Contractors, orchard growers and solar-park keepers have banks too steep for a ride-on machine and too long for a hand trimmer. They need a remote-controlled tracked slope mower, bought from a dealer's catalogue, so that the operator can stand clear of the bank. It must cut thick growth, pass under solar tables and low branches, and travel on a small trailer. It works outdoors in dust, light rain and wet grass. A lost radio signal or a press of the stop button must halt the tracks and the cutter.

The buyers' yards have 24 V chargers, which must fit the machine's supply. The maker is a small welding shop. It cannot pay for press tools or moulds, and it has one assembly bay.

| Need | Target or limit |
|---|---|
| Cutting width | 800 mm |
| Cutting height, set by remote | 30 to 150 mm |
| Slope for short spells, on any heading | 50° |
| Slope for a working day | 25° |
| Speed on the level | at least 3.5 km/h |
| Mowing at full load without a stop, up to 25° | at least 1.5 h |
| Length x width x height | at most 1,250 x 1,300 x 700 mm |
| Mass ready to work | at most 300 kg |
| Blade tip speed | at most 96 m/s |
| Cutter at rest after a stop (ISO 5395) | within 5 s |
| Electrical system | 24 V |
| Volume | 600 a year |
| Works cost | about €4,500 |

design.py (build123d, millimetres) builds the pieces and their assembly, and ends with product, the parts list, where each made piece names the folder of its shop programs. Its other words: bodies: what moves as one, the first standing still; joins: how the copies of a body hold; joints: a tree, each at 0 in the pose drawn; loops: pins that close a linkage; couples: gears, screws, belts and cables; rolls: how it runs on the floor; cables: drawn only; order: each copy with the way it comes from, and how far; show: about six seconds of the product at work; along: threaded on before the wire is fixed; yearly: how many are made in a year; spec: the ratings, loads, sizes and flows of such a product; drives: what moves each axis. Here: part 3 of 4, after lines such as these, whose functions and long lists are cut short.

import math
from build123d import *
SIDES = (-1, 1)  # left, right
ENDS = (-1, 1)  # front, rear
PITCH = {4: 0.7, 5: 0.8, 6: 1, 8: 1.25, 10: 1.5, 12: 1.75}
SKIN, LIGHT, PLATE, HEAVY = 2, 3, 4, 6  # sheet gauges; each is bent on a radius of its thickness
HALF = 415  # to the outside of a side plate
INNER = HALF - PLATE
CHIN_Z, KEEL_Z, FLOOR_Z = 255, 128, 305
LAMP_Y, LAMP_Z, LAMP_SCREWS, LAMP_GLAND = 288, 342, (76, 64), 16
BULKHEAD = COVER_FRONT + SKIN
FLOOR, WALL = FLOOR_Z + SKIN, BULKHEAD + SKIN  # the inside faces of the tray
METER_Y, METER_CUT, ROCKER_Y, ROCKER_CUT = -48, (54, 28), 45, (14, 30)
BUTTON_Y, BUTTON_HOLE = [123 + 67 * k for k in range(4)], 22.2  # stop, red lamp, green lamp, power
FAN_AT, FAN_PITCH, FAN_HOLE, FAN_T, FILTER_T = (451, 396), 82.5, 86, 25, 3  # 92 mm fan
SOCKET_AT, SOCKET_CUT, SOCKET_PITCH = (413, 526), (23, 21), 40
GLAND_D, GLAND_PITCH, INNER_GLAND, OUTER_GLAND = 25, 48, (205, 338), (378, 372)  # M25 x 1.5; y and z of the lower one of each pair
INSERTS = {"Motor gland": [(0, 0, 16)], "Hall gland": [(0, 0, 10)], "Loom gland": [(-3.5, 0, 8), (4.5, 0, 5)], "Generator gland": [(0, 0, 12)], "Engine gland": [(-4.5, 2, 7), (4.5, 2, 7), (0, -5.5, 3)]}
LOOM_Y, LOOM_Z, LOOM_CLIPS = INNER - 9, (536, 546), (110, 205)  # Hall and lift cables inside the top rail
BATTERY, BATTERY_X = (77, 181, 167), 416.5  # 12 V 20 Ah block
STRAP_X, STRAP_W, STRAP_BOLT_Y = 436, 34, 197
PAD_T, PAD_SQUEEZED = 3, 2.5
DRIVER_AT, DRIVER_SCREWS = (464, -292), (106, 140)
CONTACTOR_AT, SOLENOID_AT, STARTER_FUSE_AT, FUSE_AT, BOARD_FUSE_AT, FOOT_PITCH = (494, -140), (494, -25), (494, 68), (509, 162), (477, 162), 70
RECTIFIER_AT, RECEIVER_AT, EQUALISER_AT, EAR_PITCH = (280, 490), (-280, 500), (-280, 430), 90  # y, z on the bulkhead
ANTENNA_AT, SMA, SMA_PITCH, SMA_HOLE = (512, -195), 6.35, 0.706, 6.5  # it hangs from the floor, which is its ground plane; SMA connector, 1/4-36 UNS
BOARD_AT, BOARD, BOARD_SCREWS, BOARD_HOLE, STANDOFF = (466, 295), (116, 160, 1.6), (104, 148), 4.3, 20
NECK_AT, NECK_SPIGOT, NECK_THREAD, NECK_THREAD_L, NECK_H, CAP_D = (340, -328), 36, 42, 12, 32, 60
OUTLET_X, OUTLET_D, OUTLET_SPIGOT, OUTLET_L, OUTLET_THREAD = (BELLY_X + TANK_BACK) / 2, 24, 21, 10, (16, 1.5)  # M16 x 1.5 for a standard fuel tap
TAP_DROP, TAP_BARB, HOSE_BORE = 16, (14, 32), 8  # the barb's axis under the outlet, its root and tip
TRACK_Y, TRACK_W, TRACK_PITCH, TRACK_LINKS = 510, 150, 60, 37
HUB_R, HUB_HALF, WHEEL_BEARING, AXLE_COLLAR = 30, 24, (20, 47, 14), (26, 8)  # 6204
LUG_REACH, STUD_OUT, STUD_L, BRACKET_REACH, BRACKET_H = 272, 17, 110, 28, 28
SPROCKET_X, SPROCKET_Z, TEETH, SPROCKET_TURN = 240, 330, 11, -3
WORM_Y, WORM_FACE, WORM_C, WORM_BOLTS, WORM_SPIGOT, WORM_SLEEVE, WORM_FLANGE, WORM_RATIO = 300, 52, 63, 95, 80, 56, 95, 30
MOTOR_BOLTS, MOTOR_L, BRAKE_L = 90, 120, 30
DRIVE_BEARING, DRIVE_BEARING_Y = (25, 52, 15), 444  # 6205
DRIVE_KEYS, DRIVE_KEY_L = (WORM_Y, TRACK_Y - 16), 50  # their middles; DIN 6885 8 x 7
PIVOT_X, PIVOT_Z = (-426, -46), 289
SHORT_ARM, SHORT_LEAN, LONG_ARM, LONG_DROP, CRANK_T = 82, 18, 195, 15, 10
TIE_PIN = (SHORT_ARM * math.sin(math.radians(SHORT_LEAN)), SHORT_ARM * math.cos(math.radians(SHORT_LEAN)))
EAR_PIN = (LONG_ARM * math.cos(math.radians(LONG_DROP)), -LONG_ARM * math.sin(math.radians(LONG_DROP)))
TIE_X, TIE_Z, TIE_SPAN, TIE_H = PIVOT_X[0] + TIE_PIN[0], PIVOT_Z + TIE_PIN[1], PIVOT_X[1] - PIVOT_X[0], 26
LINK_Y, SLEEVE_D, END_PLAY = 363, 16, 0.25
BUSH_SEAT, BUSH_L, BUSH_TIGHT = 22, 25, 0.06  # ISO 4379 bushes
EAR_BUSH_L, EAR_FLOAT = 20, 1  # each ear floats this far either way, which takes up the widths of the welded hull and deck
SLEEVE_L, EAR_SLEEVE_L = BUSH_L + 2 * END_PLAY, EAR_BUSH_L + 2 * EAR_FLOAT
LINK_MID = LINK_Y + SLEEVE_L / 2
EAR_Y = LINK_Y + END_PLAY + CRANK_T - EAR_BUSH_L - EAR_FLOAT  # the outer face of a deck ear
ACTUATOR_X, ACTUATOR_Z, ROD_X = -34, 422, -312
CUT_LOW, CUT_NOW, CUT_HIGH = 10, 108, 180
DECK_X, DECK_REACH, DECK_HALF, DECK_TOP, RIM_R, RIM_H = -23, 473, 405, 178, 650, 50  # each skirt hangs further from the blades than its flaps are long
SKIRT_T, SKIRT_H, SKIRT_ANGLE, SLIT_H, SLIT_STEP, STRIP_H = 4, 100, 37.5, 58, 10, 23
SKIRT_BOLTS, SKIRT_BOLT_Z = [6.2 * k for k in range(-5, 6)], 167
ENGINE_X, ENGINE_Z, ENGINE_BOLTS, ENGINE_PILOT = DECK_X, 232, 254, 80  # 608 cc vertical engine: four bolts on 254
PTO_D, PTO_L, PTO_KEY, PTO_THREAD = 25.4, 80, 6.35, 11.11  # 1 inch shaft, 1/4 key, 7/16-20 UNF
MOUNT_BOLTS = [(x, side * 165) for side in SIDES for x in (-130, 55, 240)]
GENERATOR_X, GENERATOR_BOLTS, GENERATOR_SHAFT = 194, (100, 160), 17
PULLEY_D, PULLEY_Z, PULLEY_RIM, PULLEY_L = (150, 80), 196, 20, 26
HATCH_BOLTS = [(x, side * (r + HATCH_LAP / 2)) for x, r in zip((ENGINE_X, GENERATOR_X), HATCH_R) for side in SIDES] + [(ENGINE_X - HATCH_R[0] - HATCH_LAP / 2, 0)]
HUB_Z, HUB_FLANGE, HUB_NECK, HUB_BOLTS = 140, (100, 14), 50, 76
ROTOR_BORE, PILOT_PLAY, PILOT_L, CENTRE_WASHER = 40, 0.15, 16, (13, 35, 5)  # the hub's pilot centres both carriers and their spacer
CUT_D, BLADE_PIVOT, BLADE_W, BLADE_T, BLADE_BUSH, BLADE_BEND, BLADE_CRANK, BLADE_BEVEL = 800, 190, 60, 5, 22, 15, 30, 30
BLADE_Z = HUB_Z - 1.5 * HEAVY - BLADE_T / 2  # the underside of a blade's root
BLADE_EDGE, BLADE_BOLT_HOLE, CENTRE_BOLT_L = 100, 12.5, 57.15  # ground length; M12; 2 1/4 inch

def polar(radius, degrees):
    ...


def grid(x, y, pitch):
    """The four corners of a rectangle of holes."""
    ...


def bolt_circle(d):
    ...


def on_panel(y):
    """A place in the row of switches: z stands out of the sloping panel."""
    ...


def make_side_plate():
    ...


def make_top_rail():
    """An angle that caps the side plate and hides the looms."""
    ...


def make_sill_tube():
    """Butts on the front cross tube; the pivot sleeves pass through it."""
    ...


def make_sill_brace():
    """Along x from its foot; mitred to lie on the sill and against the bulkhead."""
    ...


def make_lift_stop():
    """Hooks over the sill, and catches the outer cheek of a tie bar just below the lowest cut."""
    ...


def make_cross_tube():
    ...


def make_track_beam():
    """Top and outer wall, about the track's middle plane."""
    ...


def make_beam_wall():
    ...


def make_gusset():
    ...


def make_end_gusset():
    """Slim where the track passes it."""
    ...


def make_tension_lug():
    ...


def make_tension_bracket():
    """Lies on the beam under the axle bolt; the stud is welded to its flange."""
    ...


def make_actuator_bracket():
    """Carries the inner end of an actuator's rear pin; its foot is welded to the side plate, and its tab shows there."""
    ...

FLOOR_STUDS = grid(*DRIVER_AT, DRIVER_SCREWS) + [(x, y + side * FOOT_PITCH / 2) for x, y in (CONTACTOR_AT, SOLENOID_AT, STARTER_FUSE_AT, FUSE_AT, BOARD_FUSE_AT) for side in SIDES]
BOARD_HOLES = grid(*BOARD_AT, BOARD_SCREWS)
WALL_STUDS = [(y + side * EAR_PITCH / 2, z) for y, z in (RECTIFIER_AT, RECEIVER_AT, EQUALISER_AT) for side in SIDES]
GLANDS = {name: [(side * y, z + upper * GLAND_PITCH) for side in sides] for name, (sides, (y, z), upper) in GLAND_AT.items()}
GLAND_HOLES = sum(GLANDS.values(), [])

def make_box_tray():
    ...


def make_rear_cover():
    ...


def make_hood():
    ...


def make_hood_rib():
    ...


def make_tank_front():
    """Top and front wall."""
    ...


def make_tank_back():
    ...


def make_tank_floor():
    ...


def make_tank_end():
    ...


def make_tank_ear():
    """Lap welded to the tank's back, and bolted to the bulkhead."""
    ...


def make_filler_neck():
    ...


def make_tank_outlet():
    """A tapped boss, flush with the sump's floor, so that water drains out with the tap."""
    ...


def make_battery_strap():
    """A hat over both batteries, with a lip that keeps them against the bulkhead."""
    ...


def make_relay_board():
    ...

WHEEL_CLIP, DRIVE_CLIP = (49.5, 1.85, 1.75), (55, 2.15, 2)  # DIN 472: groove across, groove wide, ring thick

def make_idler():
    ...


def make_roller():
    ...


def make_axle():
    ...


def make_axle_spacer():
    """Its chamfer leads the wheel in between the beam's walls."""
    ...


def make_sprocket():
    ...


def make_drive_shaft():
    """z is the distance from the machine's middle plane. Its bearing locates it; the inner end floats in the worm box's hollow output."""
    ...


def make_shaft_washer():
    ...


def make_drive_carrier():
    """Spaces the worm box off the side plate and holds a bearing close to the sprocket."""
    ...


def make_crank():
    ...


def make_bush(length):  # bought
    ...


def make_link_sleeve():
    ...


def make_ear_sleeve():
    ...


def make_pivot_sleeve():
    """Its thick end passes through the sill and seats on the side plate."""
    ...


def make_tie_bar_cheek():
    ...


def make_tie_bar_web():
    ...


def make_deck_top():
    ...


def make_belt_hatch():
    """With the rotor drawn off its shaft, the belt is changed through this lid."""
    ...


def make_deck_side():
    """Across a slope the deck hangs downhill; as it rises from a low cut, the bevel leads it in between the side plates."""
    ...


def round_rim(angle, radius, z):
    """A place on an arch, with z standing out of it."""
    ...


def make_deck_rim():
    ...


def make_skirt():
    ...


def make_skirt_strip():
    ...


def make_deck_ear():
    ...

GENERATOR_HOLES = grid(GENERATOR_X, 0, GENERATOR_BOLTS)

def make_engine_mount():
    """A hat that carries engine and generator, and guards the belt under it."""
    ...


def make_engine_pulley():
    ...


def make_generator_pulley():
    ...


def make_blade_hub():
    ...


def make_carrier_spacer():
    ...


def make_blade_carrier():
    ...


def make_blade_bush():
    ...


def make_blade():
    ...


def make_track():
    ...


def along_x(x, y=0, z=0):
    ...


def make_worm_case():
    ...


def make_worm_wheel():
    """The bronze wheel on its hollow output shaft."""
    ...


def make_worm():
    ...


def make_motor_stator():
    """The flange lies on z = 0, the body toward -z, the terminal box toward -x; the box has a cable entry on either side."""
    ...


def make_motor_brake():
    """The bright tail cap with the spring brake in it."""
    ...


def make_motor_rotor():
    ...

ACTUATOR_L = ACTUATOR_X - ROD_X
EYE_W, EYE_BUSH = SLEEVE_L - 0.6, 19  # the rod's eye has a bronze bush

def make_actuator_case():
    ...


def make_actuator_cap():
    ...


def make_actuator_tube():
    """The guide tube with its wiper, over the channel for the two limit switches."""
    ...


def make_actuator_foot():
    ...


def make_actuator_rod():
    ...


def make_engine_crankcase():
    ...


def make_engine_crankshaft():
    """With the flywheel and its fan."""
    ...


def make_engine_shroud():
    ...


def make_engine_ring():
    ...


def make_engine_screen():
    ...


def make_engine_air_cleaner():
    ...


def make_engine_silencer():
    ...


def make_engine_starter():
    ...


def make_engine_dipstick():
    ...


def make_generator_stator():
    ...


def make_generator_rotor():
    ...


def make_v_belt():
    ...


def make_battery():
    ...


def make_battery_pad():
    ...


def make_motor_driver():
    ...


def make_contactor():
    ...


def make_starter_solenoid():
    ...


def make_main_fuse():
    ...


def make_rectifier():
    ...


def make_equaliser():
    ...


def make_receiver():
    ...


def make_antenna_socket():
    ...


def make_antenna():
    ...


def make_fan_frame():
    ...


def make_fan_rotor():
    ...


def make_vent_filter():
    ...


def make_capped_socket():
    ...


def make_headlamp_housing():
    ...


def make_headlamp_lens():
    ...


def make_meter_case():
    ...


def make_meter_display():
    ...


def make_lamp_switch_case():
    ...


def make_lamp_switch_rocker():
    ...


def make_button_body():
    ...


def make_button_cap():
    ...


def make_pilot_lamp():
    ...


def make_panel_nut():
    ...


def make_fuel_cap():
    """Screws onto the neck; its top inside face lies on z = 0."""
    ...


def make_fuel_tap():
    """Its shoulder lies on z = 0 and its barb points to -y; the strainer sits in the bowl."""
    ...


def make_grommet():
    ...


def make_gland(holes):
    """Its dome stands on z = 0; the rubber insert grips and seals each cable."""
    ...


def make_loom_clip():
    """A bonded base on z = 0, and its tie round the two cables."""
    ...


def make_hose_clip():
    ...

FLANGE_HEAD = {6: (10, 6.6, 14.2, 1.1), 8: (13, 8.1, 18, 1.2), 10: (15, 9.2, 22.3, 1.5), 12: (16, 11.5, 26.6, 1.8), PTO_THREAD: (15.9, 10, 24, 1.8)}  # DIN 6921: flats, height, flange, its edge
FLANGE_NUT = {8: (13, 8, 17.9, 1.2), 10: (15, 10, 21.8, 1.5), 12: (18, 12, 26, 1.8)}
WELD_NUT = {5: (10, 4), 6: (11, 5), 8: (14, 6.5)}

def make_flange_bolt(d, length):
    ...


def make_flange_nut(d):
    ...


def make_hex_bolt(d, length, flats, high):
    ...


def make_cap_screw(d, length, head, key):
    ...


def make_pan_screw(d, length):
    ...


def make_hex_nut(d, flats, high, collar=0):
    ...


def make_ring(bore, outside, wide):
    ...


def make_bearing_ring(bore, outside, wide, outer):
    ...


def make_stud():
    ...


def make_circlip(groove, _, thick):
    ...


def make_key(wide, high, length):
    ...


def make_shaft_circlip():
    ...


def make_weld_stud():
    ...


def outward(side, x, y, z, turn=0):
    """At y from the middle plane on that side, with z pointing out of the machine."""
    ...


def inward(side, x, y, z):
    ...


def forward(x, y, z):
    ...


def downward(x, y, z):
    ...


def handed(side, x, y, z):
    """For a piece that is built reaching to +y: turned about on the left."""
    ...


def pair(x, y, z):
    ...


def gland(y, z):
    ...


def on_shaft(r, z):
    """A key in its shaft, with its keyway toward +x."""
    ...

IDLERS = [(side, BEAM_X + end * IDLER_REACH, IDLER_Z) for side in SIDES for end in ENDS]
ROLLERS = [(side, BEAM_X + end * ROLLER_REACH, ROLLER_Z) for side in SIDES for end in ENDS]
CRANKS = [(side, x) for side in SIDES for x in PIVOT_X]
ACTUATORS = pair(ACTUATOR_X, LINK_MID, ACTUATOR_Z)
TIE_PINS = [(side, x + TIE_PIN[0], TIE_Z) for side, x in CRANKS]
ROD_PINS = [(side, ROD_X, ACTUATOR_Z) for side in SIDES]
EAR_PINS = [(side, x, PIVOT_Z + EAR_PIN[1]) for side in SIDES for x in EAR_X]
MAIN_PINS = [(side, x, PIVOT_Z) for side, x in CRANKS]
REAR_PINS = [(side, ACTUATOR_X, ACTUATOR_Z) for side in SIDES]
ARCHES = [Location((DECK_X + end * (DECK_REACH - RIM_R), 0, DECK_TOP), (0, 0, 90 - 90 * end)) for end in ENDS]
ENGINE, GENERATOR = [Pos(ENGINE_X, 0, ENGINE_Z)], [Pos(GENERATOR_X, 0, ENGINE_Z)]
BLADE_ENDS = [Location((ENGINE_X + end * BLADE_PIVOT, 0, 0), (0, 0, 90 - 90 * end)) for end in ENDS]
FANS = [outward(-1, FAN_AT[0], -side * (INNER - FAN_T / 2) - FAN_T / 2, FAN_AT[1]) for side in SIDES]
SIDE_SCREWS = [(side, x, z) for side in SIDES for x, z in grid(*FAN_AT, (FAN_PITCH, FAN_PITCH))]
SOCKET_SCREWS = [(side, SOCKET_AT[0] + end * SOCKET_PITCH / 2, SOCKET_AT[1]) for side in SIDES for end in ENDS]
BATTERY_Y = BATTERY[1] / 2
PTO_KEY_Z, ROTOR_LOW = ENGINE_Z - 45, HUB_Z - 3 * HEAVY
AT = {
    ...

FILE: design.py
    "Crank": [Pos(x, side * (LINK_Y + END_PLAY + CRANK_T / 2), PIVOT_Z) for side, x in CRANKS],
    "Crank bush": [outward(side, x, LINK_Y + END_PLAY, z) for side, x, z in MAIN_PINS + TIE_PINS],
    "Ear bush": [inward(side, x, LINK_Y + END_PLAY + CRANK_T, z) for side, x, z in EAR_PINS],
    "Pivot sleeve": [outward(side, x, LINK_Y, z) for side, x, z in MAIN_PINS + REAR_PINS],
    "Pivot washer": [outward(side, x, HALF, z) for side, x, z in MAIN_PINS],
    "Pivot bolt": [outward(side, x, HALF + 2.5, z) for side, x, z in MAIN_PINS] + [outward(side, x, HALF, z) for side, x, z in REAR_PINS],
    "Pivot nut": [inward(side, x, LINK_Y, z) for side, x, z in MAIN_PINS] + [inward(side, x, LINK_Y - PLATE, z) for side, x, z in REAR_PINS],
    "Tie bar cheek": [Pos(TIE_X, side * (LINK_MID + face * (SLEEVE_L + PLATE) / 2), TIE_Z) for side in SIDES for face in SIDES],
    "Tie bar web": pair(TIE_X + TIE_SPAN / 2, LINK_MID, TIE_Z + TIE_H / 2 - PLATE),
    "Link sleeve": [outward(side, x, LINK_Y, z) for side, x, z in TIE_PINS + ROD_PINS],
    "Link bolt": [outward(side, x, LINK_Y + SLEEVE_L + PLATE, z) for side, x, z in TIE_PINS + ROD_PINS],
    "Link nut": [inward(side, x, LINK_Y - PLATE, z) for side, x, z in TIE_PINS + ROD_PINS] + [outward(side, x, EAR_Y + EAR_SLEEVE_L, z) for side, x, z in EAR_PINS],
    "Ear sleeve": [outward(side, x, EAR_Y, z) for side, x, z in EAR_PINS],
    "Ear bolt": [inward(side, x, EAR_Y - HEAVY, z) for side, x, z in EAR_PINS],
    **{f"Actuator {part}": ACTUATORS for part in ("case", "cap", "tube", "foot", "rod")},
    "Actuator bush": [outward(side, x, LINK_MID - EYE_W / 2, z) for side, x, z in ROD_PINS],

    "Deck top": [Pos(DECK_X, 0, DECK_TOP)],
    "Deck side": [handed(side, DECK_X, DECK_HALF + LIGHT / 2, DECK_TOP) for side in SIDES],
    "Deck rim": ARCHES,
    "Deck ear": [Pos(x, side * (EAR_Y - HEAVY / 2), z) for side, x, z in EAR_PINS],
    "Belt hatch": [Pos(0, 0, DECK_TOP - PLATE)],
    "Hatch weld nut": [Pos(x, y, DECK_TOP) for x, y in HATCH_BOLTS],
    "Hatch bolt": [downward(x, y, DECK_TOP - PLATE - LIGHT) for x, y in HATCH_BOLTS],
    "Skirt": ARCHES,
    "Skirt strip": ARCHES,
    "Skirt bolt": [at * round_rim(a, RIM_R + SKIRT_T + SKIN, SKIRT_BOLT_Z - DECK_TOP) for at in ARCHES for a in SKIRT_BOLTS],
    "Engine mount": [Pos(0, 0, DECK_TOP)],
    "Mount bolt": [downward(x, y, DECK_TOP - PLATE) for x, y in MOUNT_BOLTS],
    "Mount nut": [Pos(x, y, DECK_TOP + PLATE) for x, y in MOUNT_BOLTS],
    **{f"Engine {part}": ENGINE for part in ("crankcase", "crankshaft", "shroud", "ring", "screen", "air cleaner", "silencer", "starter", "dipstick")},
    "Engine bolt": [downward(ENGINE_X + x, y, ENGINE_Z - PLATE) for x, y in bolt_circle(ENGINE_BOLTS)],
    "Crankshaft key": [Pos(ENGINE_X, 0, 0) * on_shaft(PTO_D / 2 - 3.6, PTO_KEY_Z)],
    "Engine pulley": [Pos(ENGINE_X, 0, PULLEY_Z)],
    "Generator stator": GENERATOR,
    "Generator rotor": GENERATOR,
    "Generator bolt": [Pos(x, y, ENGINE_Z + 8) for x, y in GENERATOR_HOLES],
    "Generator weld nut": [downward(x, y, ENGINE_Z - PLATE) for x, y in GENERATOR_HOLES],
    "Generator key": [Pos(GENERATOR_X, 0, 0) * on_shaft(GENERATOR_SHAFT / 2 - 3, PULLEY_Z + PULLEY_L - 12)],
    "Generator pulley": [Pos(GENERATOR_X, 0, PULLEY_Z)],
    "Pulley washer": [downward(GENERATOR_X, 0, PULLEY_Z)],
    "Pulley bolt": [downward(GENERATOR_X, 0, PULLEY_Z - 4)],
    "V-belt": [Pos(ENGINE_X, 0, PULLEY_Z + PULLEY_RIM / 2)],
    "Blade hub": [Pos(ENGINE_X, 0, HUB_Z)],
    "Blade carrier": [Pos(ENGINE_X, 0, z) for z in (ROTOR_LOW, HUB_Z - HEAVY)],
    "Carrier spacer": [Pos(ENGINE_X, 0, ROTOR_LOW + HEAVY)],
    "Hub bolt": [downward(ENGINE_X + x, y, ROTOR_LOW) for x, y in bolt_circle(HUB_BOLTS)],
    "Centre washer": [downward(ENGINE_X, 0, HUB_Z - PILOT_L)],
    "Centre bolt": [downward(ENGINE_X, 0, HUB_Z - PILOT_L - CENTRE_WASHER[2])],
    "Blade": [at * Pos(0, 0, BLADE_Z) for at in BLADE_ENDS],
    "Blade bush": [at * Pos(0, 0, ROTOR_LOW + HEAVY) for at in BLADE_ENDS],
    "Blade bolt": [at * downward(0, 0, ROTOR_LOW) for at in BLADE_ENDS],
    "Blade nut": [at * Pos(0, 0, HUB_Z) for at in BLADE_ENDS],

    "Battery": pair(BATTERY_X, BATTERY_Y, FLOOR),
    "Battery pad": [Pos(STRAP_X, 0, FLOOR + BATTERY[2] + PAD_SQUEEZED - PAD_T)],
    "Battery strap": [Pos(STRAP_X, 0, FLOOR)],
    "Strap bolt": pair(STRAP_X, STRAP_BOLT_Y, FLOOR + SKIN),
    "Motor driver": [Pos(*DRIVER_AT, FLOOR)],
    "Contactor": [Pos(*CONTACTOR_AT, FLOOR)],
    "Main fuse": [Pos(*FUSE_AT, FLOOR)],
    "Starter fuse": [Pos(*STARTER_FUSE_AT, FLOOR)],
    "Board fuse": [Pos(*BOARD_FUSE_AT, FLOOR)],
    "Starter solenoid": [Pos(*SOLENOID_AT, FLOOR)],
    "Rectifier": [along_x(WALL, *RECTIFIER_AT)],
    "Receiver": [along_x(WALL, *RECEIVER_AT)],
    "Equaliser": [along_x(WALL, *EQUALISER_AT)],
    "Antenna socket": [Pos(*ANTENNA_AT, FLOOR)],
    "Antenna": [downward(*ANTENNA_AT, FLOOR_Z)],
    "Unit nut": [Pos(x, y, FLOOR + 3) for x, y in FLOOR_STUDS] + [along_x(WALL + 3, y, z) for y, z in WALL_STUDS],
    "Relay board": [Pos(*BOARD_AT, FLOOR + STANDOFF)],
    "Standoff": [Pos(x, y, FLOOR) for x, y in BOARD_HOLES],
    "Board screw": [Pos(x, y, FLOOR + STANDOFF + BOARD[2]) for x, y in BOARD_HOLES],
    **{name: [gland(y, z) for y, z in places] for name, places in GLANDS.items()},
    "Gland nut": [forward(BULKHEAD, y, z) * Rot(0, 0, 30) for y, z in GLAND_HOLES],
    "Loom clip": [inward(side, x, INNER, sum(LOOM_Z) / 2 - 0.5) for side in SIDES for x in LOOM_CLIPS],
    "Fan frame": FANS,
    "Fan rotor": FANS,
    "Vent filter": [outward(side, FAN_AT[0], HALF, FAN_AT[1]) for side in SIDES],
    "Fan screw": [outward(side, x, HALF + FILTER_T, z) for side, x, z in SIDE_SCREWS],
    "Fan nut": [inward(side, x, INNER - FAN_T, z) for side, x, z in SIDE_SCREWS],
    "Charging socket": [outward(side, SOCKET_AT[0], HALF, SOCKET_AT[1], 90 + 90 * side) for side in SIDES],
    "Socket screw": [outward(side, x, HALF + FILTER_T, z) for side, x, z in SOCKET_SCREWS],
    "Socket nut": [inward(side, x, INNER, z) for side, x, z in SOCKET_SCREWS],
    **{f"Meter {part}": [on_panel(METER_Y)] for part in ("case", "display")},
    **{f"Lamp switch {part}": [on_panel(ROCKER_Y)] for part in ("case", "rocker")},
    **{f"{unit} {part}": [on_panel(y)] for unit, y in (("Stop button", BUTTON_Y[0]), ("Power button", BUTTON_Y[3])) for part in ("body", "cap", "nut")},
    "Red lamp": [on_panel(BUTTON_Y[1])],
    "Green lamp": [on_panel(BUTTON_Y[2])],
    "Lamp nut": [on_panel(y) for y in BUTTON_Y[1:3]],
}


def copies(name, shape):
    return [at * shape for at in AT[name]]


if __name__ == "__main__":
    assembly = Compound(children=[
        *copies("Side plate", make_side_plate()),  # Side plate
        *copies("Top rail", make_top_rail()),  # Top rail
        *copies("Sill tube", make_sill_tube()),  # Sill tube
        *copies("Sill brace", make_sill_brace()),  # Sill brace
        *copies("Lift stop", make_lift_stop()),  # Lift stop
        *copies("Grommet", make_grommet()),  # Grommet
        *copies("Cross tube", make_cross_tube()),  # Cross tube
        *copies("Track beam", make_track_beam()),  # Track beam
        *copies("Beam wall", make_beam_wall()),  # Beam wall
        *copies("Gusset", make_gusset()),  # Gusset
        *copies("End gusset", make_end_gusset()),  # End gusset
        *copies("Tension lug", make_tension_lug()),  # Tension lug
        *copies("Actuator bracket", make_actuator_bracket()),  # Actuator bracket
        *copies("Box tray", make_box_tray()),  # Box tray
        *copies("Weld stud", make_weld_stud()),  # Weld stud
        *copies("Cover weld nut", make_hex_nut(5, *WELD_NUT[5])),  # Cover weld nut
        *copies("Tray weld nut", make_hex_nut(6, *WELD_NUT[6])),  # Tray weld nut
        *copies("Rear cover", make_rear_cover()),  # Rear cover
        *copies("Cover screw", make_pan_screw(5, 10)),  # Cover screw
        *copies("Hood", make_hood()),  # Hood
        *copies("Hood rib", make_hood_rib()),  # Hood rib
        *copies("Hood bolt", make_flange_bolt(6, 12)),  # Hood bolt
        *copies("Headlamp housing", make_headlamp_housing()),  # Headlamp housing
        *copies("Headlamp lens", make_headlamp_lens()),  # Headlamp lens
        *copies("Headlamp screw", make_pan_screw(4, 8)),  # Headlamp screw
        *copies("Tank front", make_tank_front()),  # Tank front
        *copies("Tank back", make_tank_back()),  # Tank back
        *copies("Tank floor", make_tank_floor()),  # Tank floor
        *copies("Tank end", make_tank_end()),  # Tank end
        *copies("Tank ear", make_tank_ear()),  # Tank ear
        *copies("Filler neck", make_filler_neck()),  # Filler neck
        *copies("Fuel cap", make_fuel_cap()),  # Fuel cap
        *copies("Tank outlet", make_tank_outlet()),  # Tank outlet
        *copies("Fuel tap", make_fuel_tap()),  # Fuel tap
        *copies("Hose end", make_ring(HOSE_BORE, 12, 18)),  # Hose end
        *copies("Hose clip", make_hose_clip()),  # Hose clip
        *copies("Tank bolt", make_flange_bolt(6, 12)),  # Tank bolt
        *copies("Track", make_track()),  # Track
        *copies("Idler", make_idler()),  # Idler
        *copies("Roller", make_roller()),  # Roller
        *copies("Axle", make_axle()),  # Axle
        *copies("Wheel bearing inner", make_bearing_ring(*WHEEL_BEARING, outer=False)),  # Wheel bearing inner
        *copies("Wheel bearing outer", make_bearing_ring(*WHEEL_BEARING, outer=True)),  # Wheel bearing outer
        *copies("Wheel circlip", make_circlip(*WHEEL_CLIP)),  # Wheel circlip
        *copies("Axle spacer", make_axle_spacer()),  # Axle spacer
        *copies("Axle bolt", make_flange_bolt(12, 25)),  # Axle bolt
        *copies("Tension bracket", make_tension_bracket()),  # Tension bracket
        *copies("Tension stud", make_stud()),  # Tension stud
        *copies("Tension nut", make_hex_nut(10, 16, 8.4)),  # Tension nut
        *copies("Tension lock nut", make_hex_nut(10, 16, 8.4)),  # Tension lock nut
        *copies("Sprocket", make_sprocket()),  # Sprocket
        *copies("Drive shaft", make_drive_shaft()),  # Drive shaft
        *copies("Gearbox key", make_key(8, 7, DRIVE_KEY_L)),  # Gearbox key
        *copies("Sprocket key", make_key(8, 7, DRIVE_KEY_L)),  # Sprocket key
        *copies("Shaft washer", make_shaft_washer()),  # Shaft washer
        *copies("Shaft screw", make_cap_screw(10, 25, 16, 8)),  # Shaft screw
        *copies("Shaft circlip", make_shaft_circlip()),  # Shaft circlip
        *copies("Drive carrier", make_drive_carrier()),  # Drive carrier
        *copies("Drive bearing inner", make_bearing_ring(*DRIVE_BEARING, outer=False)),  # Drive bearing inner
        *copies("Drive bearing outer", make_bearing_ring(*DRIVE_BEARING, outer=True)),  # Drive bearing outer
        *copies("Drive circlip", make_circlip(*DRIVE_CLIP)),  # Drive circlip
        *copies("Gearbox bolt", make_hex_bolt(8, 80, 13, 5.3)),  # Gearbox bolt
        *copies("Worm case", make_worm_case()),  # Worm case
        *copies("Worm wheel", make_worm_wheel()),  # Worm wheel
        *copies("Worm", make_worm()),  # Worm
        *copies("Motor stator", make_motor_stator()),  # Motor stator
        *copies("Motor brake", make_motor_brake()),  # Motor brake
        *copies("Motor rotor", make_motor_rotor()),  # Motor rotor
        *copies("Motor screw", make_cap_screw(8, 20, 13, 6)),  # Motor screw
        *copies("Crank", make_crank()),  # Crank
        *copies("Crank bush", make_bush(BUSH_L)),  # Crank bush
        *copies("Ear bush", make_bush(EAR_BUSH_L)),  # Ear bush
        *copies("Pivot sleeve", make_pivot_sleeve()),  # Pivot sleeve
        *copies("Pivot washer", make_ring(10.5, 30, 2.5)),  # Pivot washer
        *copies("Pivot bolt", make_flange_bolt(10, 70)),  # Pivot bolt
        *copies("Pivot nut", make_flange_nut(10)),  # Pivot nut
        *copies("Tie bar cheek", make_tie_bar_cheek()),  # Tie bar cheek
        *copies("Tie bar web", make_tie_bar_web()),  # Tie bar web
        *copies("Link sleeve", make_link_sleeve()),  # Link sleeve
        *copies("Link bolt", make_flange_bolt(10, 45)),  # Link bolt
        *copies("Link nut", make_flange_nut(10)),  # Link nut
        *copies("Ear sleeve", make_ear_sleeve()),  # Ear sleeve
        *copies("Ear bolt", make_flange_bolt(10, 40)),  # Ear bolt
        *copies("Actuator case", make_actuator_case()),  # Actuator case
        *copies("Actuator cap", make_actuator_cap()),  # Actuator cap
        *copies("Actuator tube", make_actuator_tube()),  # Actuator tube
        *copies("Actuator foot", make_actuator_foot()),  # Actuator foot
        *copies("Actuator rod", make_actuator_rod()),  # Actuator rod
        *copies("Actuator bush", make_ring(SLEEVE_D, EYE_BUSH, EYE_W)),  # Actuator bush
        *copies("Deck top", make_deck_top()),  # Deck top
        *copies("Deck side", make_deck_side()),  # Deck side
        *copies("Deck rim", make_deck_rim()),  # Deck rim
        *copies("Deck ear", make_deck_ear()),  # Deck ear
        *copies("Belt hatch", make_belt_hatch()),  # Belt hatch
        *copies("Hatch weld nut", make_hex_nut(6, *WELD_NUT[6])),  # Hatch weld nut
        *copies("Hatch bolt", make_flange_bolt(6, 16)),  # Hatch bolt
        *copies("Skirt", make_skirt()),  # Skirt
        *copies("Skirt strip", make_skirt_strip()),  # Skirt strip
        *copies("Skirt bolt", make_flange_bolt(6, 12)),  # Skirt bolt
        *copies("Engine mount", make_engine_mount()),  # Engine mount
        *copies("Mount bolt", make_flange_bolt(8, 20)),  # Mount bolt
        *copies("Mount nut", make_flange_nut(8)),  # Mount nut
        *copies("Engine crankcase", make_engine_crankcase()),  # Engine crankcase
        *copies("Engine crankshaft", make_engine_crankshaft()),  # Engine crankshaft
        *copies("Engine shroud", make_engine_shroud()),  # Engine shroud
        *copies("Engine ring", make_engine_ring()),  # Engine ring
        *copies("Engine screen", make_engine_screen()),  # Engine screen
        *copies("Engine air cleaner", make_engine_air_cleaner()),  # Engine air cleaner
        *copies("Engine silencer", make_engine_silencer()),  # Engine silencer
        *copies("Engine starter", make_engine_starter()),  # Engine starter
        *copies("Engine dipstick", make_engine_dipstick()),  # Engine dipstick
        *copies("Engine bolt", make_flange_bolt(10, 25)),  # Engine bolt
        *copies("Crankshaft key", make_key(PTO_KEY, PTO_KEY, 60)),  # Crankshaft key
        *copies("Engine pulley", make_engine_pulley()),  # Engine pulley
        *copies("Generator stator", make_generator_stator()),  # Generator stator
        *copies("Generator rotor", make_generator_rotor()),  # Generator rotor
        *copies("Generator bolt", make_flange_bolt(8, 20)),  # Generator bolt

        *copies("Generator weld nut", make_hex_nut(8, *WELD_NUT[8])),  # Generator weld nut
        *copies("Generator key", make_key(5, 5, 20)),  # Generator key
        *copies("Generator pulley", make_generator_pulley()),  # Generator pulley
        *copies("Pulley washer", make_ring(8.4, 23, 4)),  # Pulley washer
        *copies("Pulley bolt", make_flange_bolt(8, 20)),  # Pulley bolt
        *copies("V-belt", make_v_belt()),  # V-belt
        *copies("Blade hub", make_blade_hub()),  # Blade hub
        *copies("Blade carrier", make_blade_carrier()),  # Blade carrier
        *copies("Carrier spacer", make_carrier_spacer()),  # Carrier spacer
        *copies("Hub bolt", make_flange_bolt(10, 30)),  # Hub bolt
        *copies("Centre washer", make_ring(*CENTRE_WASHER)),  # Centre washer
        *copies("Centre bolt", make_flange_bolt(PTO_THREAD, CENTRE_BOLT_L)),  # Centre bolt
        *copies("Blade", make_blade()),  # Blade
        *copies("Blade bush", make_blade_bush()),  # Blade bush
        *copies("Blade bolt", make_flange_bolt(12, 35)),  # Blade bolt
        *copies("Blade nut", make_flange_nut(12)),  # Blade nut
        *copies("Battery", make_battery()),  # Battery
        *copies("Battery pad", make_battery_pad()),  # Battery pad
        *copies("Battery strap", make_battery_strap()),  # Battery strap
        *copies("Strap bolt", make_flange_bolt(6, 12)),  # Strap bolt
        *copies("Motor driver", make_motor_driver()),  # Motor driver
        *copies("Contactor", make_contactor()),  # Contactor
        *copies("Main fuse", make_main_fuse()),  # Main fuse
        *copies("Starter fuse", make_main_fuse()),  # Starter fuse
        *copies("Board fuse", make_main_fuse()),  # Board fuse
        *copies("Starter solenoid", make_starter_solenoid()),  # Starter solenoid
        *copies("Rectifier", make_rectifier()),  # Rectifier
        *copies("Receiver", make_receiver()),  # Receiver
        *copies("Equaliser", make_equaliser()),  # Equaliser
        *copies("Antenna socket", make_antenna_socket()),  # Antenna socket
        *copies("Antenna", make_antenna()),  # Antenna
        *copies("Unit nut", make_hex_nut(4, 7, 3.2, 5)),  # Unit nut
        *copies("Relay board", make_relay_board()),  # Relay board
        *copies("Standoff", make_hex_nut(4, 7, STANDOFF)),  # Standoff
        *copies("Board screw", make_pan_screw(4, 8)),  # Board screw
        *copies("Motor gland", make_gland(INSERTS["Motor gland"])),  # Motor gland
        *copies("Hall gland", make_gland(INSERTS["Hall gland"])),  # Hall gland
        *copies("Loom gland", make_gland(INSERTS["Loom gland"])),  # Loom gland
        *copies("Generator gland", make_gland(INSERTS["Generator gland"])),  # Generator gland
        *copies("Engine gland", make_gland(INSERTS["Engine gland"])),  # Engine gland
        *copies("Gland nut", make_hex_nut(GLAND_D, 32, 6)),  # Gland nut
        *copies("Loom clip", make_loom_clip()),  # Loom clip
        *copies("Fan frame", make_fan_frame()),  # Fan frame
        *copies("Fan rotor", make_fan_rotor()),  # Fan rotor
        *copies("Vent filter", make_vent_filter()),  # Vent filter
        *copies("Fan screw", make_pan_screw(4, 40)),  # Fan screw
        *copies("Fan nut", make_hex_nut(4, 7, 3.2, 5)),  # Fan nut
        *copies("Charging socket", make_capped_socket()),  # Charging socket
        *copies("Socket screw", make_pan_screw(4, 16)),  # Socket screw
        *copies("Socket nut", make_hex_nut(4, 7, 3.2, 5)),  # Socket nut
        *copies("Meter case", make_meter_case()),  # Meter case
        *copies("Meter display", make_meter_display()),  # Meter display
        *copies("Lamp switch case", make_lamp_switch_case()),  # Lamp switch case
        *copies("Lamp switch rocker", make_lamp_switch_rocker()),  # Lamp switch rocker
        *copies("Stop button body", make_button_body()),  # Stop button body
        *copies("Stop button cap", make_button_cap()),  # Stop button cap
        *copies("Stop button nut", make_panel_nut()),  # Stop button nut
        *copies("Power button body", make_button_body()),  # Power button body
        *copies("Power button cap", make_button_cap()),  # Power button cap
        *copies("Power button nut", make_panel_nut()),  # Power button nut
        *copies("Red lamp", make_pilot_lamp()),  # Red lamp
        *copies("Green lamp", make_pilot_lamp()),  # Green lamp
        *copies("Lamp nut", make_panel_nut()),  # Lamp nut
    ])


# ---- The product

RED, BLACK, ZINC, GOLD = "#f03a24 paint", "black paint", "zinc steel", "#c9b36a zinc steel"
S235, S355, DC01, FREE_CUTTING = "mild steel S235", "structural steel S355", "steel DC01", "free-cutting steel 11SMnPb30"
MADE = [
    (S355, RED, ["Side plate"]),
    (S235, RED, ["Top rail", "Sill tube", "Sill brace", "Cross tube", "Track beam", "Beam wall", "Gusset", "End gusset", "Tension lug", "Actuator bracket", "Lift stop", "Box tray", "Hood rib"]),
    (DC01, RED, ["Rear cover", "Hood"]),
    (DC01, BLACK, ["Tank front", "Tank back", "Tank floor", "Tank end"]),
    (S235, BLACK, ["Tank ear", "Filler neck", "Tank outlet", "Tension bracket", "Tie bar cheek", "Tie bar web", "Deck top", "Deck side", "Deck rim", "Deck ear", "Belt hatch", "Skirt strip", "Engine mount", "Battery strap"]),
    (S355, BLACK, ["Crank"]),
    (S355, ZINC, ["Blade carrier", "Carrier spacer", "Shaft washer"]),
    ("cast iron", ZINC, ["Idler", "Roller"]),
    ("ductile iron", BLACK, ["Sprocket"]),
    (FREE_CUTTING, ZINC, ["Axle", "Axle spacer"]),
    ("stainless steel 303", "stainless steel", ["Link sleeve", "Ear sleeve", "Pivot sleeve"]),
    ("case-hardening steel 16MnCr5", "blackened steel", ["Blade bush"]),
    ("steel C45", ZINC, ["Blade hub"]),
    ("alloy steel 42CrMo4", ZINC, ["Drive shaft"]),
    ("alloy steel 42CrMo4", BLACK, ["Blade"]),
    ("aluminium 6061-T6", "aluminium", ["Drive carrier", "Engine pulley", "Generator pulley"]),
    ("rubber EPDM", "black rubber", ["Skirt"]),
    ("FR4", "green plastic", ["Relay board"]),
]


def thread(male, d, start, end, pitch=None):
    return {"male": male, "d": d, "pitch": pitch or PITCH[d], "from": list(start), "to": list(end)}


def unit(bought, **parts):
    """The pieces of one bought unit: material, finish, grams and threads of each."""
    return {name.replace("_", " "): {"bought": bought, "material": material, "finish": finish, "grams": grams, **({"threads": list(threads)} if threads else {})}
            for name, (material, finish, grams, *threads) in parts.items()}


def flange_bolt(d, length, locked=False):
    flats, high, _, _ = FLANGE_HEAD[d]
    return {"bought": f"hex flange bolt M{d} x {length}, class 8.8, zinc plated, DIN 6921" + locked * ", thread lock", "material": "steel, class 8.8", "finish": GOLD,
            "grams": round((0.7 * d * d * length + 0.87 * flats * flats * high) * 0.00785, 1), "threads": [thread(True, d, (0, 0, min(0, 2 * d + 6 - length)), (0, 0, -length))]}


def patch_screw(d, length, grams):
    return {"bought": f"pan head screw M{d} x {length}, ISO 7045, zinc plated, with nylon patch", "material": "steel, class 4.8", "finish": ZINC, "grams": grams, "threads": [thread(True, d, (0, 0, 0), (0, 0, -length))]}


def locked_screw(kind, d, length, threaded, grams):
    return {"bought": f"{kind} M{d} x {length}, class 8.8, zinc plated, with thread lock patch", "material": "steel, class 8.8", "finish": ZINC, "grams": grams,
            "threads": [thread(True, d, (0, 0, threaded - length), (0, 0, -length))]}


def weld_nut(d, finish, grams):
    return {"bought": f"hexagon weld nut M{d}, DIN 929", "material": "mild steel", "finish": finish, "grams": grams, "threads": [thread(False, d, (0, 0, 0), (0, 0, WELD_NUT[d][1]))]}


def flange_nut(d, grams):
    return {"bought": f"flange lock nut M{d}, class 8, zinc plated, DIN 6927", "material": "steel, class 8", "finish": GOLD, "grams": grams, "threads": [thread(False, d, (0, 0, 0), (0, 0, FLANGE_NUT[d][1]))]}


def simple(bought, material, finish, grams, **more):
    return {"bought": bought, "material": material, "finish": finish, "grams": grams, **more}


BARREL, BARREL_NUT = thread(True, 22, (0, 0, 0), (0, 0, -16), 1), thread(False, 22, (0, 0, -SKIN), (0, 0, -SKIN - 3), 1)
PIECES = {
    **{name: {"folder": name.lower().replace(" ", "_"), "material": material, "finish": finish} for material, finish, names in MADE for name in names},
    "Track": simple("rubber track 150 x 60 x 37 links, steel cores and cords", "rubber", "#34353b rubber", 17000, flexible=True),
    **unit("single-cylinder vertical-shaft petrol engine (combustion motor) 608 cc, 12 kW net, 36 N m, 12 V electric start, fuel pump, spark arrestor, shaft 25.4 x 80, governed to 2250 rpm",
           Engine_crankcase=("aluminium", "aluminium", 17500, *[thread(False, 10, (x, y, 0), (x, y, 26)) for x, y in bolt_circle(ENGINE_BOLTS)]),
           Engine_crankshaft=("steel", "steel", 10500, thread(False, PTO_THREAD, (0, 0, -PTO_L), (0, 0, 32 - PTO_L), 1.27)),
           Engine_shroud=("PA6-GF30", "#2c2d33 plastic", 1200), Engine_ring=("PA6-GF30", "#ee3a3a plastic", 40), Engine_screen=("PA6-GF30", "#3b3e48 plastic", 80),
           Engine_air_cleaner=("PA6-GF30", "black plastic", 1150), Engine_silencer=("steel", "dark grey paint", 2200), Engine_starter=("steel", BLACK, 2300), Engine_dipstick=("PA6", "#e3cf3c plastic", 30)),
    **unit("permanent-magnet generator 28 V 1500 W at 4200 rpm, shaft 17", Generator_stator=("aluminium", "aluminium", 3400),
           Generator_rotor=("steel", "steel", 1600, thread(False, 8, (0, 0, PULLEY_Z + 1 - ENGINE_Z), (0, 0, PULLEY_Z + 23 - ENGINE_Z)))),
    "V-belt": simple("cogged narrow V-belt XPA 800, 12.7 x 10", "rubber", "black rubber", 90, flexible=True),
    **unit("worm gearbox reducer size 63, 30:1, hollow output 25, sealed",
           Worm_case=("aluminium", "dark grey paint", 3700, *[thread(False, 8, (x, side * WORM_FACE, z), (x, side * (WORM_FACE - 20), z)) for x, z in bolt_circle(WORM_BOLTS) for side in SIDES],
                      *[thread(False, 8, (-WORM_FLANGE, y, z), (14 - WORM_FLANGE, y, z)) for y, z in grid(0, WORM_C, (MOTOR_BOLTS, MOTOR_BOLTS))]),
           Worm_wheel=("bronze on steel", "bronze", 1800), Worm=("steel", "steel", 650)),
    **unit("brushless motor 24 V 1200 W 3000 rpm, 3.8 N m, with Hall encoder, thermistor and spring brake 4 N m", Motor_stator=("aluminium", BLACK, 3300), Motor_brake=("aluminium", "aluminium", 700), Motor_rotor=("steel", "steel", 1400)),
    **unit("electric linear actuator 24 V 4 A, 3000 N, 7 mm/s, stroke 80, self-locking to 4500 N, with position potentiometer and two limit switches set to 240 and 308 between the pins",
           Actuator_case=("aluminium", BLACK, 1300), Actuator_cap=("aluminium", "aluminium", 50), Actuator_tube=("aluminium", "aluminium", 140), Actuator_foot=("aluminium", "aluminium", 100), Actuator_rod=("stainless steel", "chrome", 345),
           Actuator_bush=("oil-filled sintered bronze", "bronze", 15)),
    "Battery": simple("sealed lead-acid battery 12 V 20 Ah", "ABS", "black plastic", 5900),
    "Battery pad": simple("self-adhesive EPDM strip 30 x 3", "rubber", "black rubber", 30),
    "Motor driver": simple("two-channel brushless motor driver 24 V, 2 x 60 A, 90 A peak, with brake outputs and thermistor inputs", "aluminium", "aluminium", 1200),
    "Contactor": simple("contactor 200 A, coil 24 V", "PA6-GF30", "black plastic", 380),
    "Starter solenoid": simple("starter solenoid 200 A, coil 24 V", "steel", GOLD, 220),
    **{name: simple("bolt-down fuse 125 A in its holder", "PA6-GF30", "black plastic", 70) for name in ("Main fuse", "Starter fuse")},
    "Board fuse": simple("blade fuse 15 A in a screw-down holder with studs", "PA6-GF30", "black plastic", 50),
    "Equaliser": simple("battery equaliser for 2 x 12 V, 5 A, with fused leads", "ABS", "black plastic", 170),
    "Rectifier": simple("three-phase rectifier and charge regulator 28 V 60 A", "aluminium", "aluminium", 420),
    "Receiver": simple("radio receiver 2.4 GHz, 10 channels, 5 V, with failsafe and a socket for an outside antenna", "ABS", "black plastic", 25),
    "Antenna socket": simple("SMA bulkhead socket on a coaxial lead", "brass", "brass", 4, threads=[thread(True, SMA, (0, 0, 0), (0, 0, -11), SMA_PITCH)]),
    "Antenna": simple("stub antenna 2.4 GHz, SMA, 52 long", "TPU", "black plastic", 5, threads=[thread(False, SMA, (0, 0, 0), (0, 0, 9), SMA_PITCH)]),
    **unit("axial fan 92 x 92 x 25, 24 V, 87 m3/h", Fan_frame=("PBT-GF30", "black plastic", 50), Fan_rotor=("PBT-GF30", "dark grey plastic", 35)),
    "Vent filter": simple("filter grille for a 92 mm fan", "PA6", "black plastic", 18),
    "Charging socket": simple("charging socket, 2 poles, with flap", "PA6", "black plastic", 20),
    **unit("LED headlamp 24 V 6 W, surface mount, IP67", Headlamp_housing=("aluminium", BLACK, 130, *[thread(False, 4, (x, y, 0), (x, y, 8)) for x, y in grid(0, 0, LAMP_SCREWS)]), Headlamp_lens=("PC", "clear", 35)),
    **unit("hour and volt meter 24 V, snap-in", Meter_case=("PA6", "black plastic", 25), Meter_display=("glass", "#8c948c plastic", 3)),
    **unit("lit rocker switch, cut-out 30 x 14, 24 V 10 A", Lamp_switch_case=("PA6", "black plastic", 8), Lamp_switch_rocker=("PC", "#ff5a48 plastic", 2)),
    **unit("emergency stop push button 22 mm, latching, flush, normally closed, 5 A", Stop_button_body=("stainless steel 304", "stainless steel", 29, BARREL), Stop_button_cap=("aluminium", "red paint", 2), Stop_button_nut=("brass", "nickel", 5, BARREL_NUT)),
    **unit("vandal-proof push button 22 mm, latching, normally open, 5 A", Power_button_body=("stainless steel 304", "stainless steel", 29, BARREL), Power_button_cap=("stainless steel 304", "stainless steel", 5), Power_button_nut=("brass", "nickel", 5, BARREL_NUT)),
    "Red lamp": simple("LED signal lamp 22 mm, 24 V 20 mA, flat red lens", "PC", "#9c1c14 plastic", 12, threads=[BARREL]),
    "Green lamp": simple("LED signal lamp 22 mm, 24 V 20 mA, flat green lens", "PC", "#12c48c plastic", 12, threads=[BARREL]),
    "Lamp nut": simple("plastic panel nut M22 x 1", "PA6", "black plastic", 1, threads=[BARREL_NUT]),
    "Fuel cap": simple("fuel cap M42 x 2 with NBR seal and roll-over valve: lets air in, holds 0.15 bar", "aluminium", "#2f9be8 paint", 70, threads=[thread(False, NECK_THREAD, (0, 0, -11), (0, 0, 0), 2)]),
    "Fuel tap": simple("fuel tap M16 x 1.5 with NBR seal, strainer and sediment bowl, barb 8", "zinc", "zinc steel", 95, threads=[thread(True, OUTLET_THREAD[0], (0, 0, 0), (0, 0, OUTLET_L), OUTLET_THREAD[1])]),
    "Hose end": simple("NBR fuel hose 8 x 12", "rubber NBR", "black rubber", 1.4),
    "Hose clip": simple("stepless ear clip 13.3, for hose", "stainless steel 304", "stainless steel", 1.5),
    **{name: simple(f"cable gland M25 x 1.5, IP68, insert for {' + '.join(str(d) for _, _, d in holes)} mm", "PA6", "black plastic", 13, threads=[thread(True, GLAND_D, (0, 0, 0), (0, 0, -10), 1.5)])
       for name, holes in INSERTS.items()},
    "Gland nut": simple("plastic lock nut M25 x 1.5", "PA6", "black plastic", 2.8, threads=[thread(False, GLAND_D, (0, 0, 0), (0, 0, 6), 1.5)]),
    "Loom clip": simple("bonded cable tie mount with its tie", "PA66", "black plastic", 1.5),
    "Grommet": simple("rubber grommet 5 x 9 x 2", "rubber EPDM", "black rubber", 0.4),
    "Standoff": simple("brass spacer M4 x 20, threaded through, hexagon 7", "brass", "brass", 5, threads=[thread(False, 4, (0, 0, 0), (0, 0, STANDOFF))]),
    "Weld stud": simple("projection weld screw M4 x 12", "mild steel", "steel", 2, threads=[thread(True, 4, (0, 0, 0), (0, 0, -12))]),
    "Cover weld nut": weld_nut(5, RED, 2.1), "Tray weld nut": weld_nut(6, RED, 3), "Hatch weld nut": weld_nut(6, BLACK, 3), "Generator weld nut": weld_nut(8, BLACK, 6),
    **unit("sealed ball bearing 6204-2RS, 20 x 47 x 14", Wheel_bearing_inner=("bearing steel 100Cr6", "steel", 34), Wheel_bearing_outer=("bearing steel 100Cr6", "steel", 72)),
    **unit("sealed ball bearing 6205-2RS, 25 x 52 x 15", Drive_bearing_inner=("bearing steel 100Cr6", "steel", 44), Drive_bearing_outer=("bearing steel 100Cr6", "steel", 84)),
    **{name: simple(f"self-lubricating bronze bush with graphite plugs {SLEEVE_D} x {BUSH_SEAT} x {length}", "phosphor bronze", "bronze", grams) for name, length, grams in (("Crank bush", BUSH_L, 37), ("Ear bush", EAR_BUSH_L, 30))},
    "Wheel circlip": simple("bore circlip DIN 472 47 x 1.75, groove 49.5 x 1.85", "spring steel", "blackened spring steel", 6.5),
    "Drive circlip": simple("bore circlip DIN 472 52 x 2, groove 55 x 2.15", "spring steel", "blackened spring steel", 8.8),
    "Shaft circlip": simple("shaft circlip DIN 471 25 x 1.2, groove 23.9 x 1.3", "spring steel", "blackened spring steel", 1.9),
    **{name: simple(f"parallel key {size}, steel C45", "steel C45", "bright steel", grams) for name, size, grams in (
        ("Gearbox key", "DIN6885 A 8 x 7 x 50", 21), ("Sprocket key", "DIN6885 A 8 x 7 x 50", 21), ("Generator key", "DIN6885 A 5 x 5 x 20", 4), ("Crankshaft key", "1/4 inch square, 60 long", 18))},
    "Shaft screw": locked_screw("socket cap screw", 10, 25, 25, 25), "Motor screw": locked_screw("socket cap screw", 8, 20, 20, 14), "Gearbox bolt": locked_screw("hex bolt", 8, 80, 22, 37),
    "Pivot washer": simple("large or penny washer ISO7093 M10, 30 x 2.5, zinc steel", "mild steel", GOLD, 12),
    "Pulley washer": simple("hardened clamping washer DIN 6340 M8, 23 x 4", "steel C45", ZINC, 11),
    "Centre washer": simple("hardened clamping washer DIN 6340 M12, 35 x 5", "steel C45", ZINC, 32),
    "Hood bolt": flange_bolt(6, 12, True), "Tank bolt": flange_bolt(6, 12, True), "Skirt bolt": flange_bolt(6, 12, True), "Strap bolt": flange_bolt(6, 12, True),
    "Mount bolt": flange_bolt(8, 20), "Pulley bolt": flange_bolt(8, 20, True), "Generator bolt": flange_bolt(8, 20, True), "Hatch bolt": flange_bolt(6, 16, True),
    "Pivot bolt": flange_bolt(10, 70), "Link bolt": flange_bolt(10, 45), "Ear bolt": flange_bolt(10, 40), "Engine bolt": flange_bolt(10, 25, True), "Hub bolt": flange_bolt(10, 30, True),
    "Axle bolt": flange_bolt(12, 25, True), "Blade bolt": flange_bolt(12, 35),
    "Centre bolt": simple("hex flange bolt 7/16-20 UNF x 2 1/4 inch, grade 8, thread lock", "steel, class 10.9", GOLD, 60, threads=[thread(True, PTO_THREAD, (0, 0, -28), (0, 0, -CENTRE_BOLT_L), 1.27)]),
    "Cover screw": patch_screw(5, 10, 2.9), "Headlamp screw": patch_screw(4, 8, 1.6), "Board screw": patch_screw(4, 8, 1.6),
    "Mount nut": flange_nut(8, 7), "Pivot nut": flange_nut(10, 13), "Link nut": flange_nut(10, 13), "Blade nut": flange_nut(12, 22),
    "Tension stud": {"bought": f"ROD M10x{STUD_L}", "finish": "blackened steel"},
    "Tension nut": {"bought": "ISO4032 M10", "finish": GOLD}, "Tension lock nut": {"bought": "ISO4032 M10", "finish": GOLD},
    **{name: {"bought": size} for name, size in (
        ("Fan screw", "ISO7045 M4x40"), ("Socket screw", "ISO7045 M4x16"), ("Unit nut", "ISO10511 M4"), ("Fan nut", "ISO10511 M4"), ("Socket nut", "ISO10511 M4"))},
}
PIECES["Filler neck"]["threads"] = [thread(True, NECK_THREAD, (0, 0, NECK_H), (0, 0, NECK_H - NECK_THREAD_L), 2)]
PIECES["Tank outlet"]["threads"] = [thread(False, OUTLET_THREAD[0], (0, 0, OUTLET_L), (0, 0, -SKIN), OUTLET_THREAD[1])]


def every(*names):
    return [f"{name}-{k + 1}" for name in names for k in range(len(AT[name]))]


def nth(number, *names):
    return [f"{name}-{number}" for name in names]


def some(name, *numbers):
    return [f"{name}-{k}" for k in numbers]


def on_side(side, *names):
    return [f"{name}-{k + 1}" for name in names for k, at in enumerate(AT[name]) if at.position.Y * side > 0]


HAND = {-1: "left", 1: "right"}
CORNERS = [f"{HAND[side]} {end}" for side in SIDES for end in ("front", "rear")]
WHEEL_NAMES = [f"{corner} {kind}" for kind in ("idler", "roller") for corner in CORNERS]
WHEEL_COPIES = every("Idler", "Roller")
ENGINE_PARTS = [name for name in AT if PIECES[name].get("bought") == PIECES["Engine crankcase"]["bought"]]
ACTUATOR_FIXED = ["Actuator case", "Actuator cap", "Actuator tube", "Actuator foot"]
EAR_NUTS = every("Link nut")[-len(EAR_PINS):]
# Fan rotors, buttons, the rocker and the tap's lever move inside their bought units; they are listed with the frame
BODIES = {
    "frame": ["Side plate-1"],
    "deck": every("Deck top", "Deck side", "Deck rim", "Deck ear", "Skirt", "Skirt strip", "Skirt bolt", "Engine mount", "Mount bolt", "Mount nut", "Engine bolt", "Generator stator", "Generator bolt", "V-belt",
                  "Generator weld nut", "Belt hatch", "Hatch weld nut", "Hatch bolt", "Ear sleeve", "Ear bolt", *[name for name in ENGINE_PARTS if name != "Engine crankshaft"])
    + nth(2, "Hose end", "Hose clip") + EAR_NUTS,
    "cutter": every("Engine crankshaft", "Crankshaft key", "Engine pulley", "Blade hub", "Blade carrier", "Carrier spacer", "Hub bolt", "Centre washer", "Centre bolt", "Blade bush", "Blade bolt", "Blade nut"),
    "generator": every("Generator rotor", "Generator key", "Generator pulley", "Pulley washer", "Pulley bolt"),
    "front blade": ["Blade-1"], "rear blade": ["Blade-2"],
}
ACROSS, UPRIGHT = [0, 1, 0], [0, 0, 1]


def hinge(name, on, at, axis=ACROSS, moves=None, **more):
    return {"name": name, "type": "hinge", "on": on, "moves": moves or name, "at": list(at), "axis": axis, **more}


def crank_turn(cut):
    """Degrees that the cranks turn about +y from the drawn pose to this cutting height."""
    return -LONG_DROP - math.degrees(math.asin((EAR_PIN[1] + cut - CUT_NOW) / LONG_ARM))


def rod_travel(cut):
    x, z = polar(SHORT_ARM, 90 - SHORT_LEAN - crank_turn(cut))
    return round(math.hypot(ACTUATOR_L - x + TIE_PIN[0], z - TIE_PIN[1]) - ACTUATOR_L, 1)


LIFT = [rod_travel(CUT_LOW), rod_travel(CUT_HIGH)]
# Each actuator has its own relays and reports its position; the relay board keeps the two within 0.5 mm of each other
JOINTS, LOOPS, COUPLES, DRIVEN = [], [], [], []
for k, side in enumerate(SIDES, 1):
    hand = HAND[side]
    front, rear, y = f"{hand} front crank", f"{hand} rear crank", side * LINK_MID
    BODIES[f"{hand} sprocket"] = nth(k, "Sprocket", "Drive shaft", "Gearbox key", "Sprocket key", "Worm wheel", "Drive bearing inner", "Shaft circlip", "Shaft washer", "Shaft screw")
    BODIES[f"{hand} motor"] = nth(k, "Motor rotor", "Worm")
    BODIES[f"{hand} tie bar"] = on_side(side, "Tie bar cheek", "Tie bar web") + [c for n in (2 * k - 1, 2 * k, 4 + k) for c in nth(n, "Link sleeve", "Link bolt", "Link nut")]
    BODIES[f"{hand} actuator"], BODIES[f"{hand} rod"] = nth(k, *ACTUATOR_FIXED), nth(k, "Actuator rod", "Actuator bush")
    for n, crank in ((2 * k - 1, front), (2 * k, rear)):
        BODIES[crank] = nth(n, "Crank", "Ear bush") + some("Crank bush", n, n + 4)
    JOINTS += [
        hinge(f"{hand} track", "frame", (SPROCKET_X, side * TRACK_Y, SPROCKET_Z), [0, -1, 0], f"{hand} sprocket"),
        hinge(f"{hand} motor", "frame", (SPROCKET_X - WORM_FLANGE, side * WORM_Y, SPROCKET_Z + WORM_C), [1, 0, 0]),
        hinge(front, "frame", (PIVOT_X[0], y, PIVOT_Z)),
        hinge(rear, "frame", (PIVOT_X[1], y, PIVOT_Z)),
        hinge(f"{hand} tie bar", front, (TIE_X, y, TIE_Z)),
        hinge(f"{hand} actuator", "frame", (ACTUATOR_X, y, ACTUATOR_Z)),
        {"name": f"{hand} lift", "type": "slide", "on": f"{hand} actuator", "moves": f"{hand} rod", "at": [ROD_X, y, ACTUATOR_Z], "axis": [-1, 0, 0], "range": LIFT},
    ]
    LOOPS += [{"between": [f"{hand} tie bar", rear], "at": [TIE_X + TIE_SPAN, y, TIE_Z], "axis": ACROSS}, {"between": [f"{hand} rod", f"{hand} tie bar"], "at": [ROD_X, y, ACTUATOR_Z], "axis": ACROSS}]
    COUPLES.append({"follows": f"{hand} motor", "drive": f"{hand} track", "ratio": WORM_RATIO, "between": nth(k, "Worm", "Worm wheel"), "unit": True})
    DRIVEN += [{"joint": f"{hand} track", "by": nth(k, "Motor stator", "Motor rotor"), "rated": 80, "peak": 120, "speed": 600, "brake": True},  # the worm passes 70 %
               {"joint": f"{hand} lift", "by": nth(k, "Actuator case", "Actuator rod"), "rated": 3000, "peak": 3000, "speed": 7, "brake": True}]
for k, (name, (side, x, z)) in enumerate(zip(WHEEL_NAMES, IDLERS + ROLLERS)):
    BODIES[name] = [WHEEL_COPIES[k]] + some("Wheel bearing outer", 2 * k + 1, 2 * k + 2) + some("Wheel circlip", 2 * k + 1, 2 * k + 2)
    JOINTS.append(hinge(name, "frame", (x, side * TRACK_Y, z), [0, -1, 0]))
    COUPLES.append({"follows": name, "drive": f"{HAND[side]} track", "between": [WHEEL_COPIES[k], f"Sprocket-{SIDES.index(side) + 1}"], "belt": on_side(side, "Track")[0]})
EAR_POINTS = [[x, side * (EAR_Y + EAR_SLEEVE_L / 2), z] for side, x, z in EAR_PINS]
JOINTS += [
    hinge("deck", "left front crank", EAR_POINTS[0]),
    hinge("cutter", "deck", (ENGINE_X, 0, ENGINE_Z), [0, 0, -1]),
    hinge("generator", "deck", (GENERATOR_X, 0, ENGINE_Z), [0, 0, -1]),
    # The blades hang loose on their bushes: speed flings them out, and a stone swings them back
    *[hinge(name, "cutter", (ENGINE_X + end * BLADE_PIVOT, 0, BLADE_Z), UPRIGHT, slack=True) for name, end in zip(("front blade", "rear blade"), ENDS)],
]
LOOPS += [{"between": ["deck", f"{corner} crank"], "at": at, "axis": ACROSS} for corner, at in zip(CORNERS[1:], EAR_POINTS[1:])]
COUPLES.append({"follows": "generator", "drive": "cutter", "between": ["Generator pulley-1", "Engine pulley-1"], "belt": "V-belt-1"})
DRIVEN.append({"joint": "cutter", "by": ["Engine crankcase-1", "Engine crankshaft-1"], "rated": 36, "peak": 36, "speed": 2250 * 6})


def joined(kind, ones, others):
    """Each of the ones to the other in its turn, or to the only other."""
    return [[one, others[k * len(others) // len(ones)], kind] for k, one in enumerate(ones)]
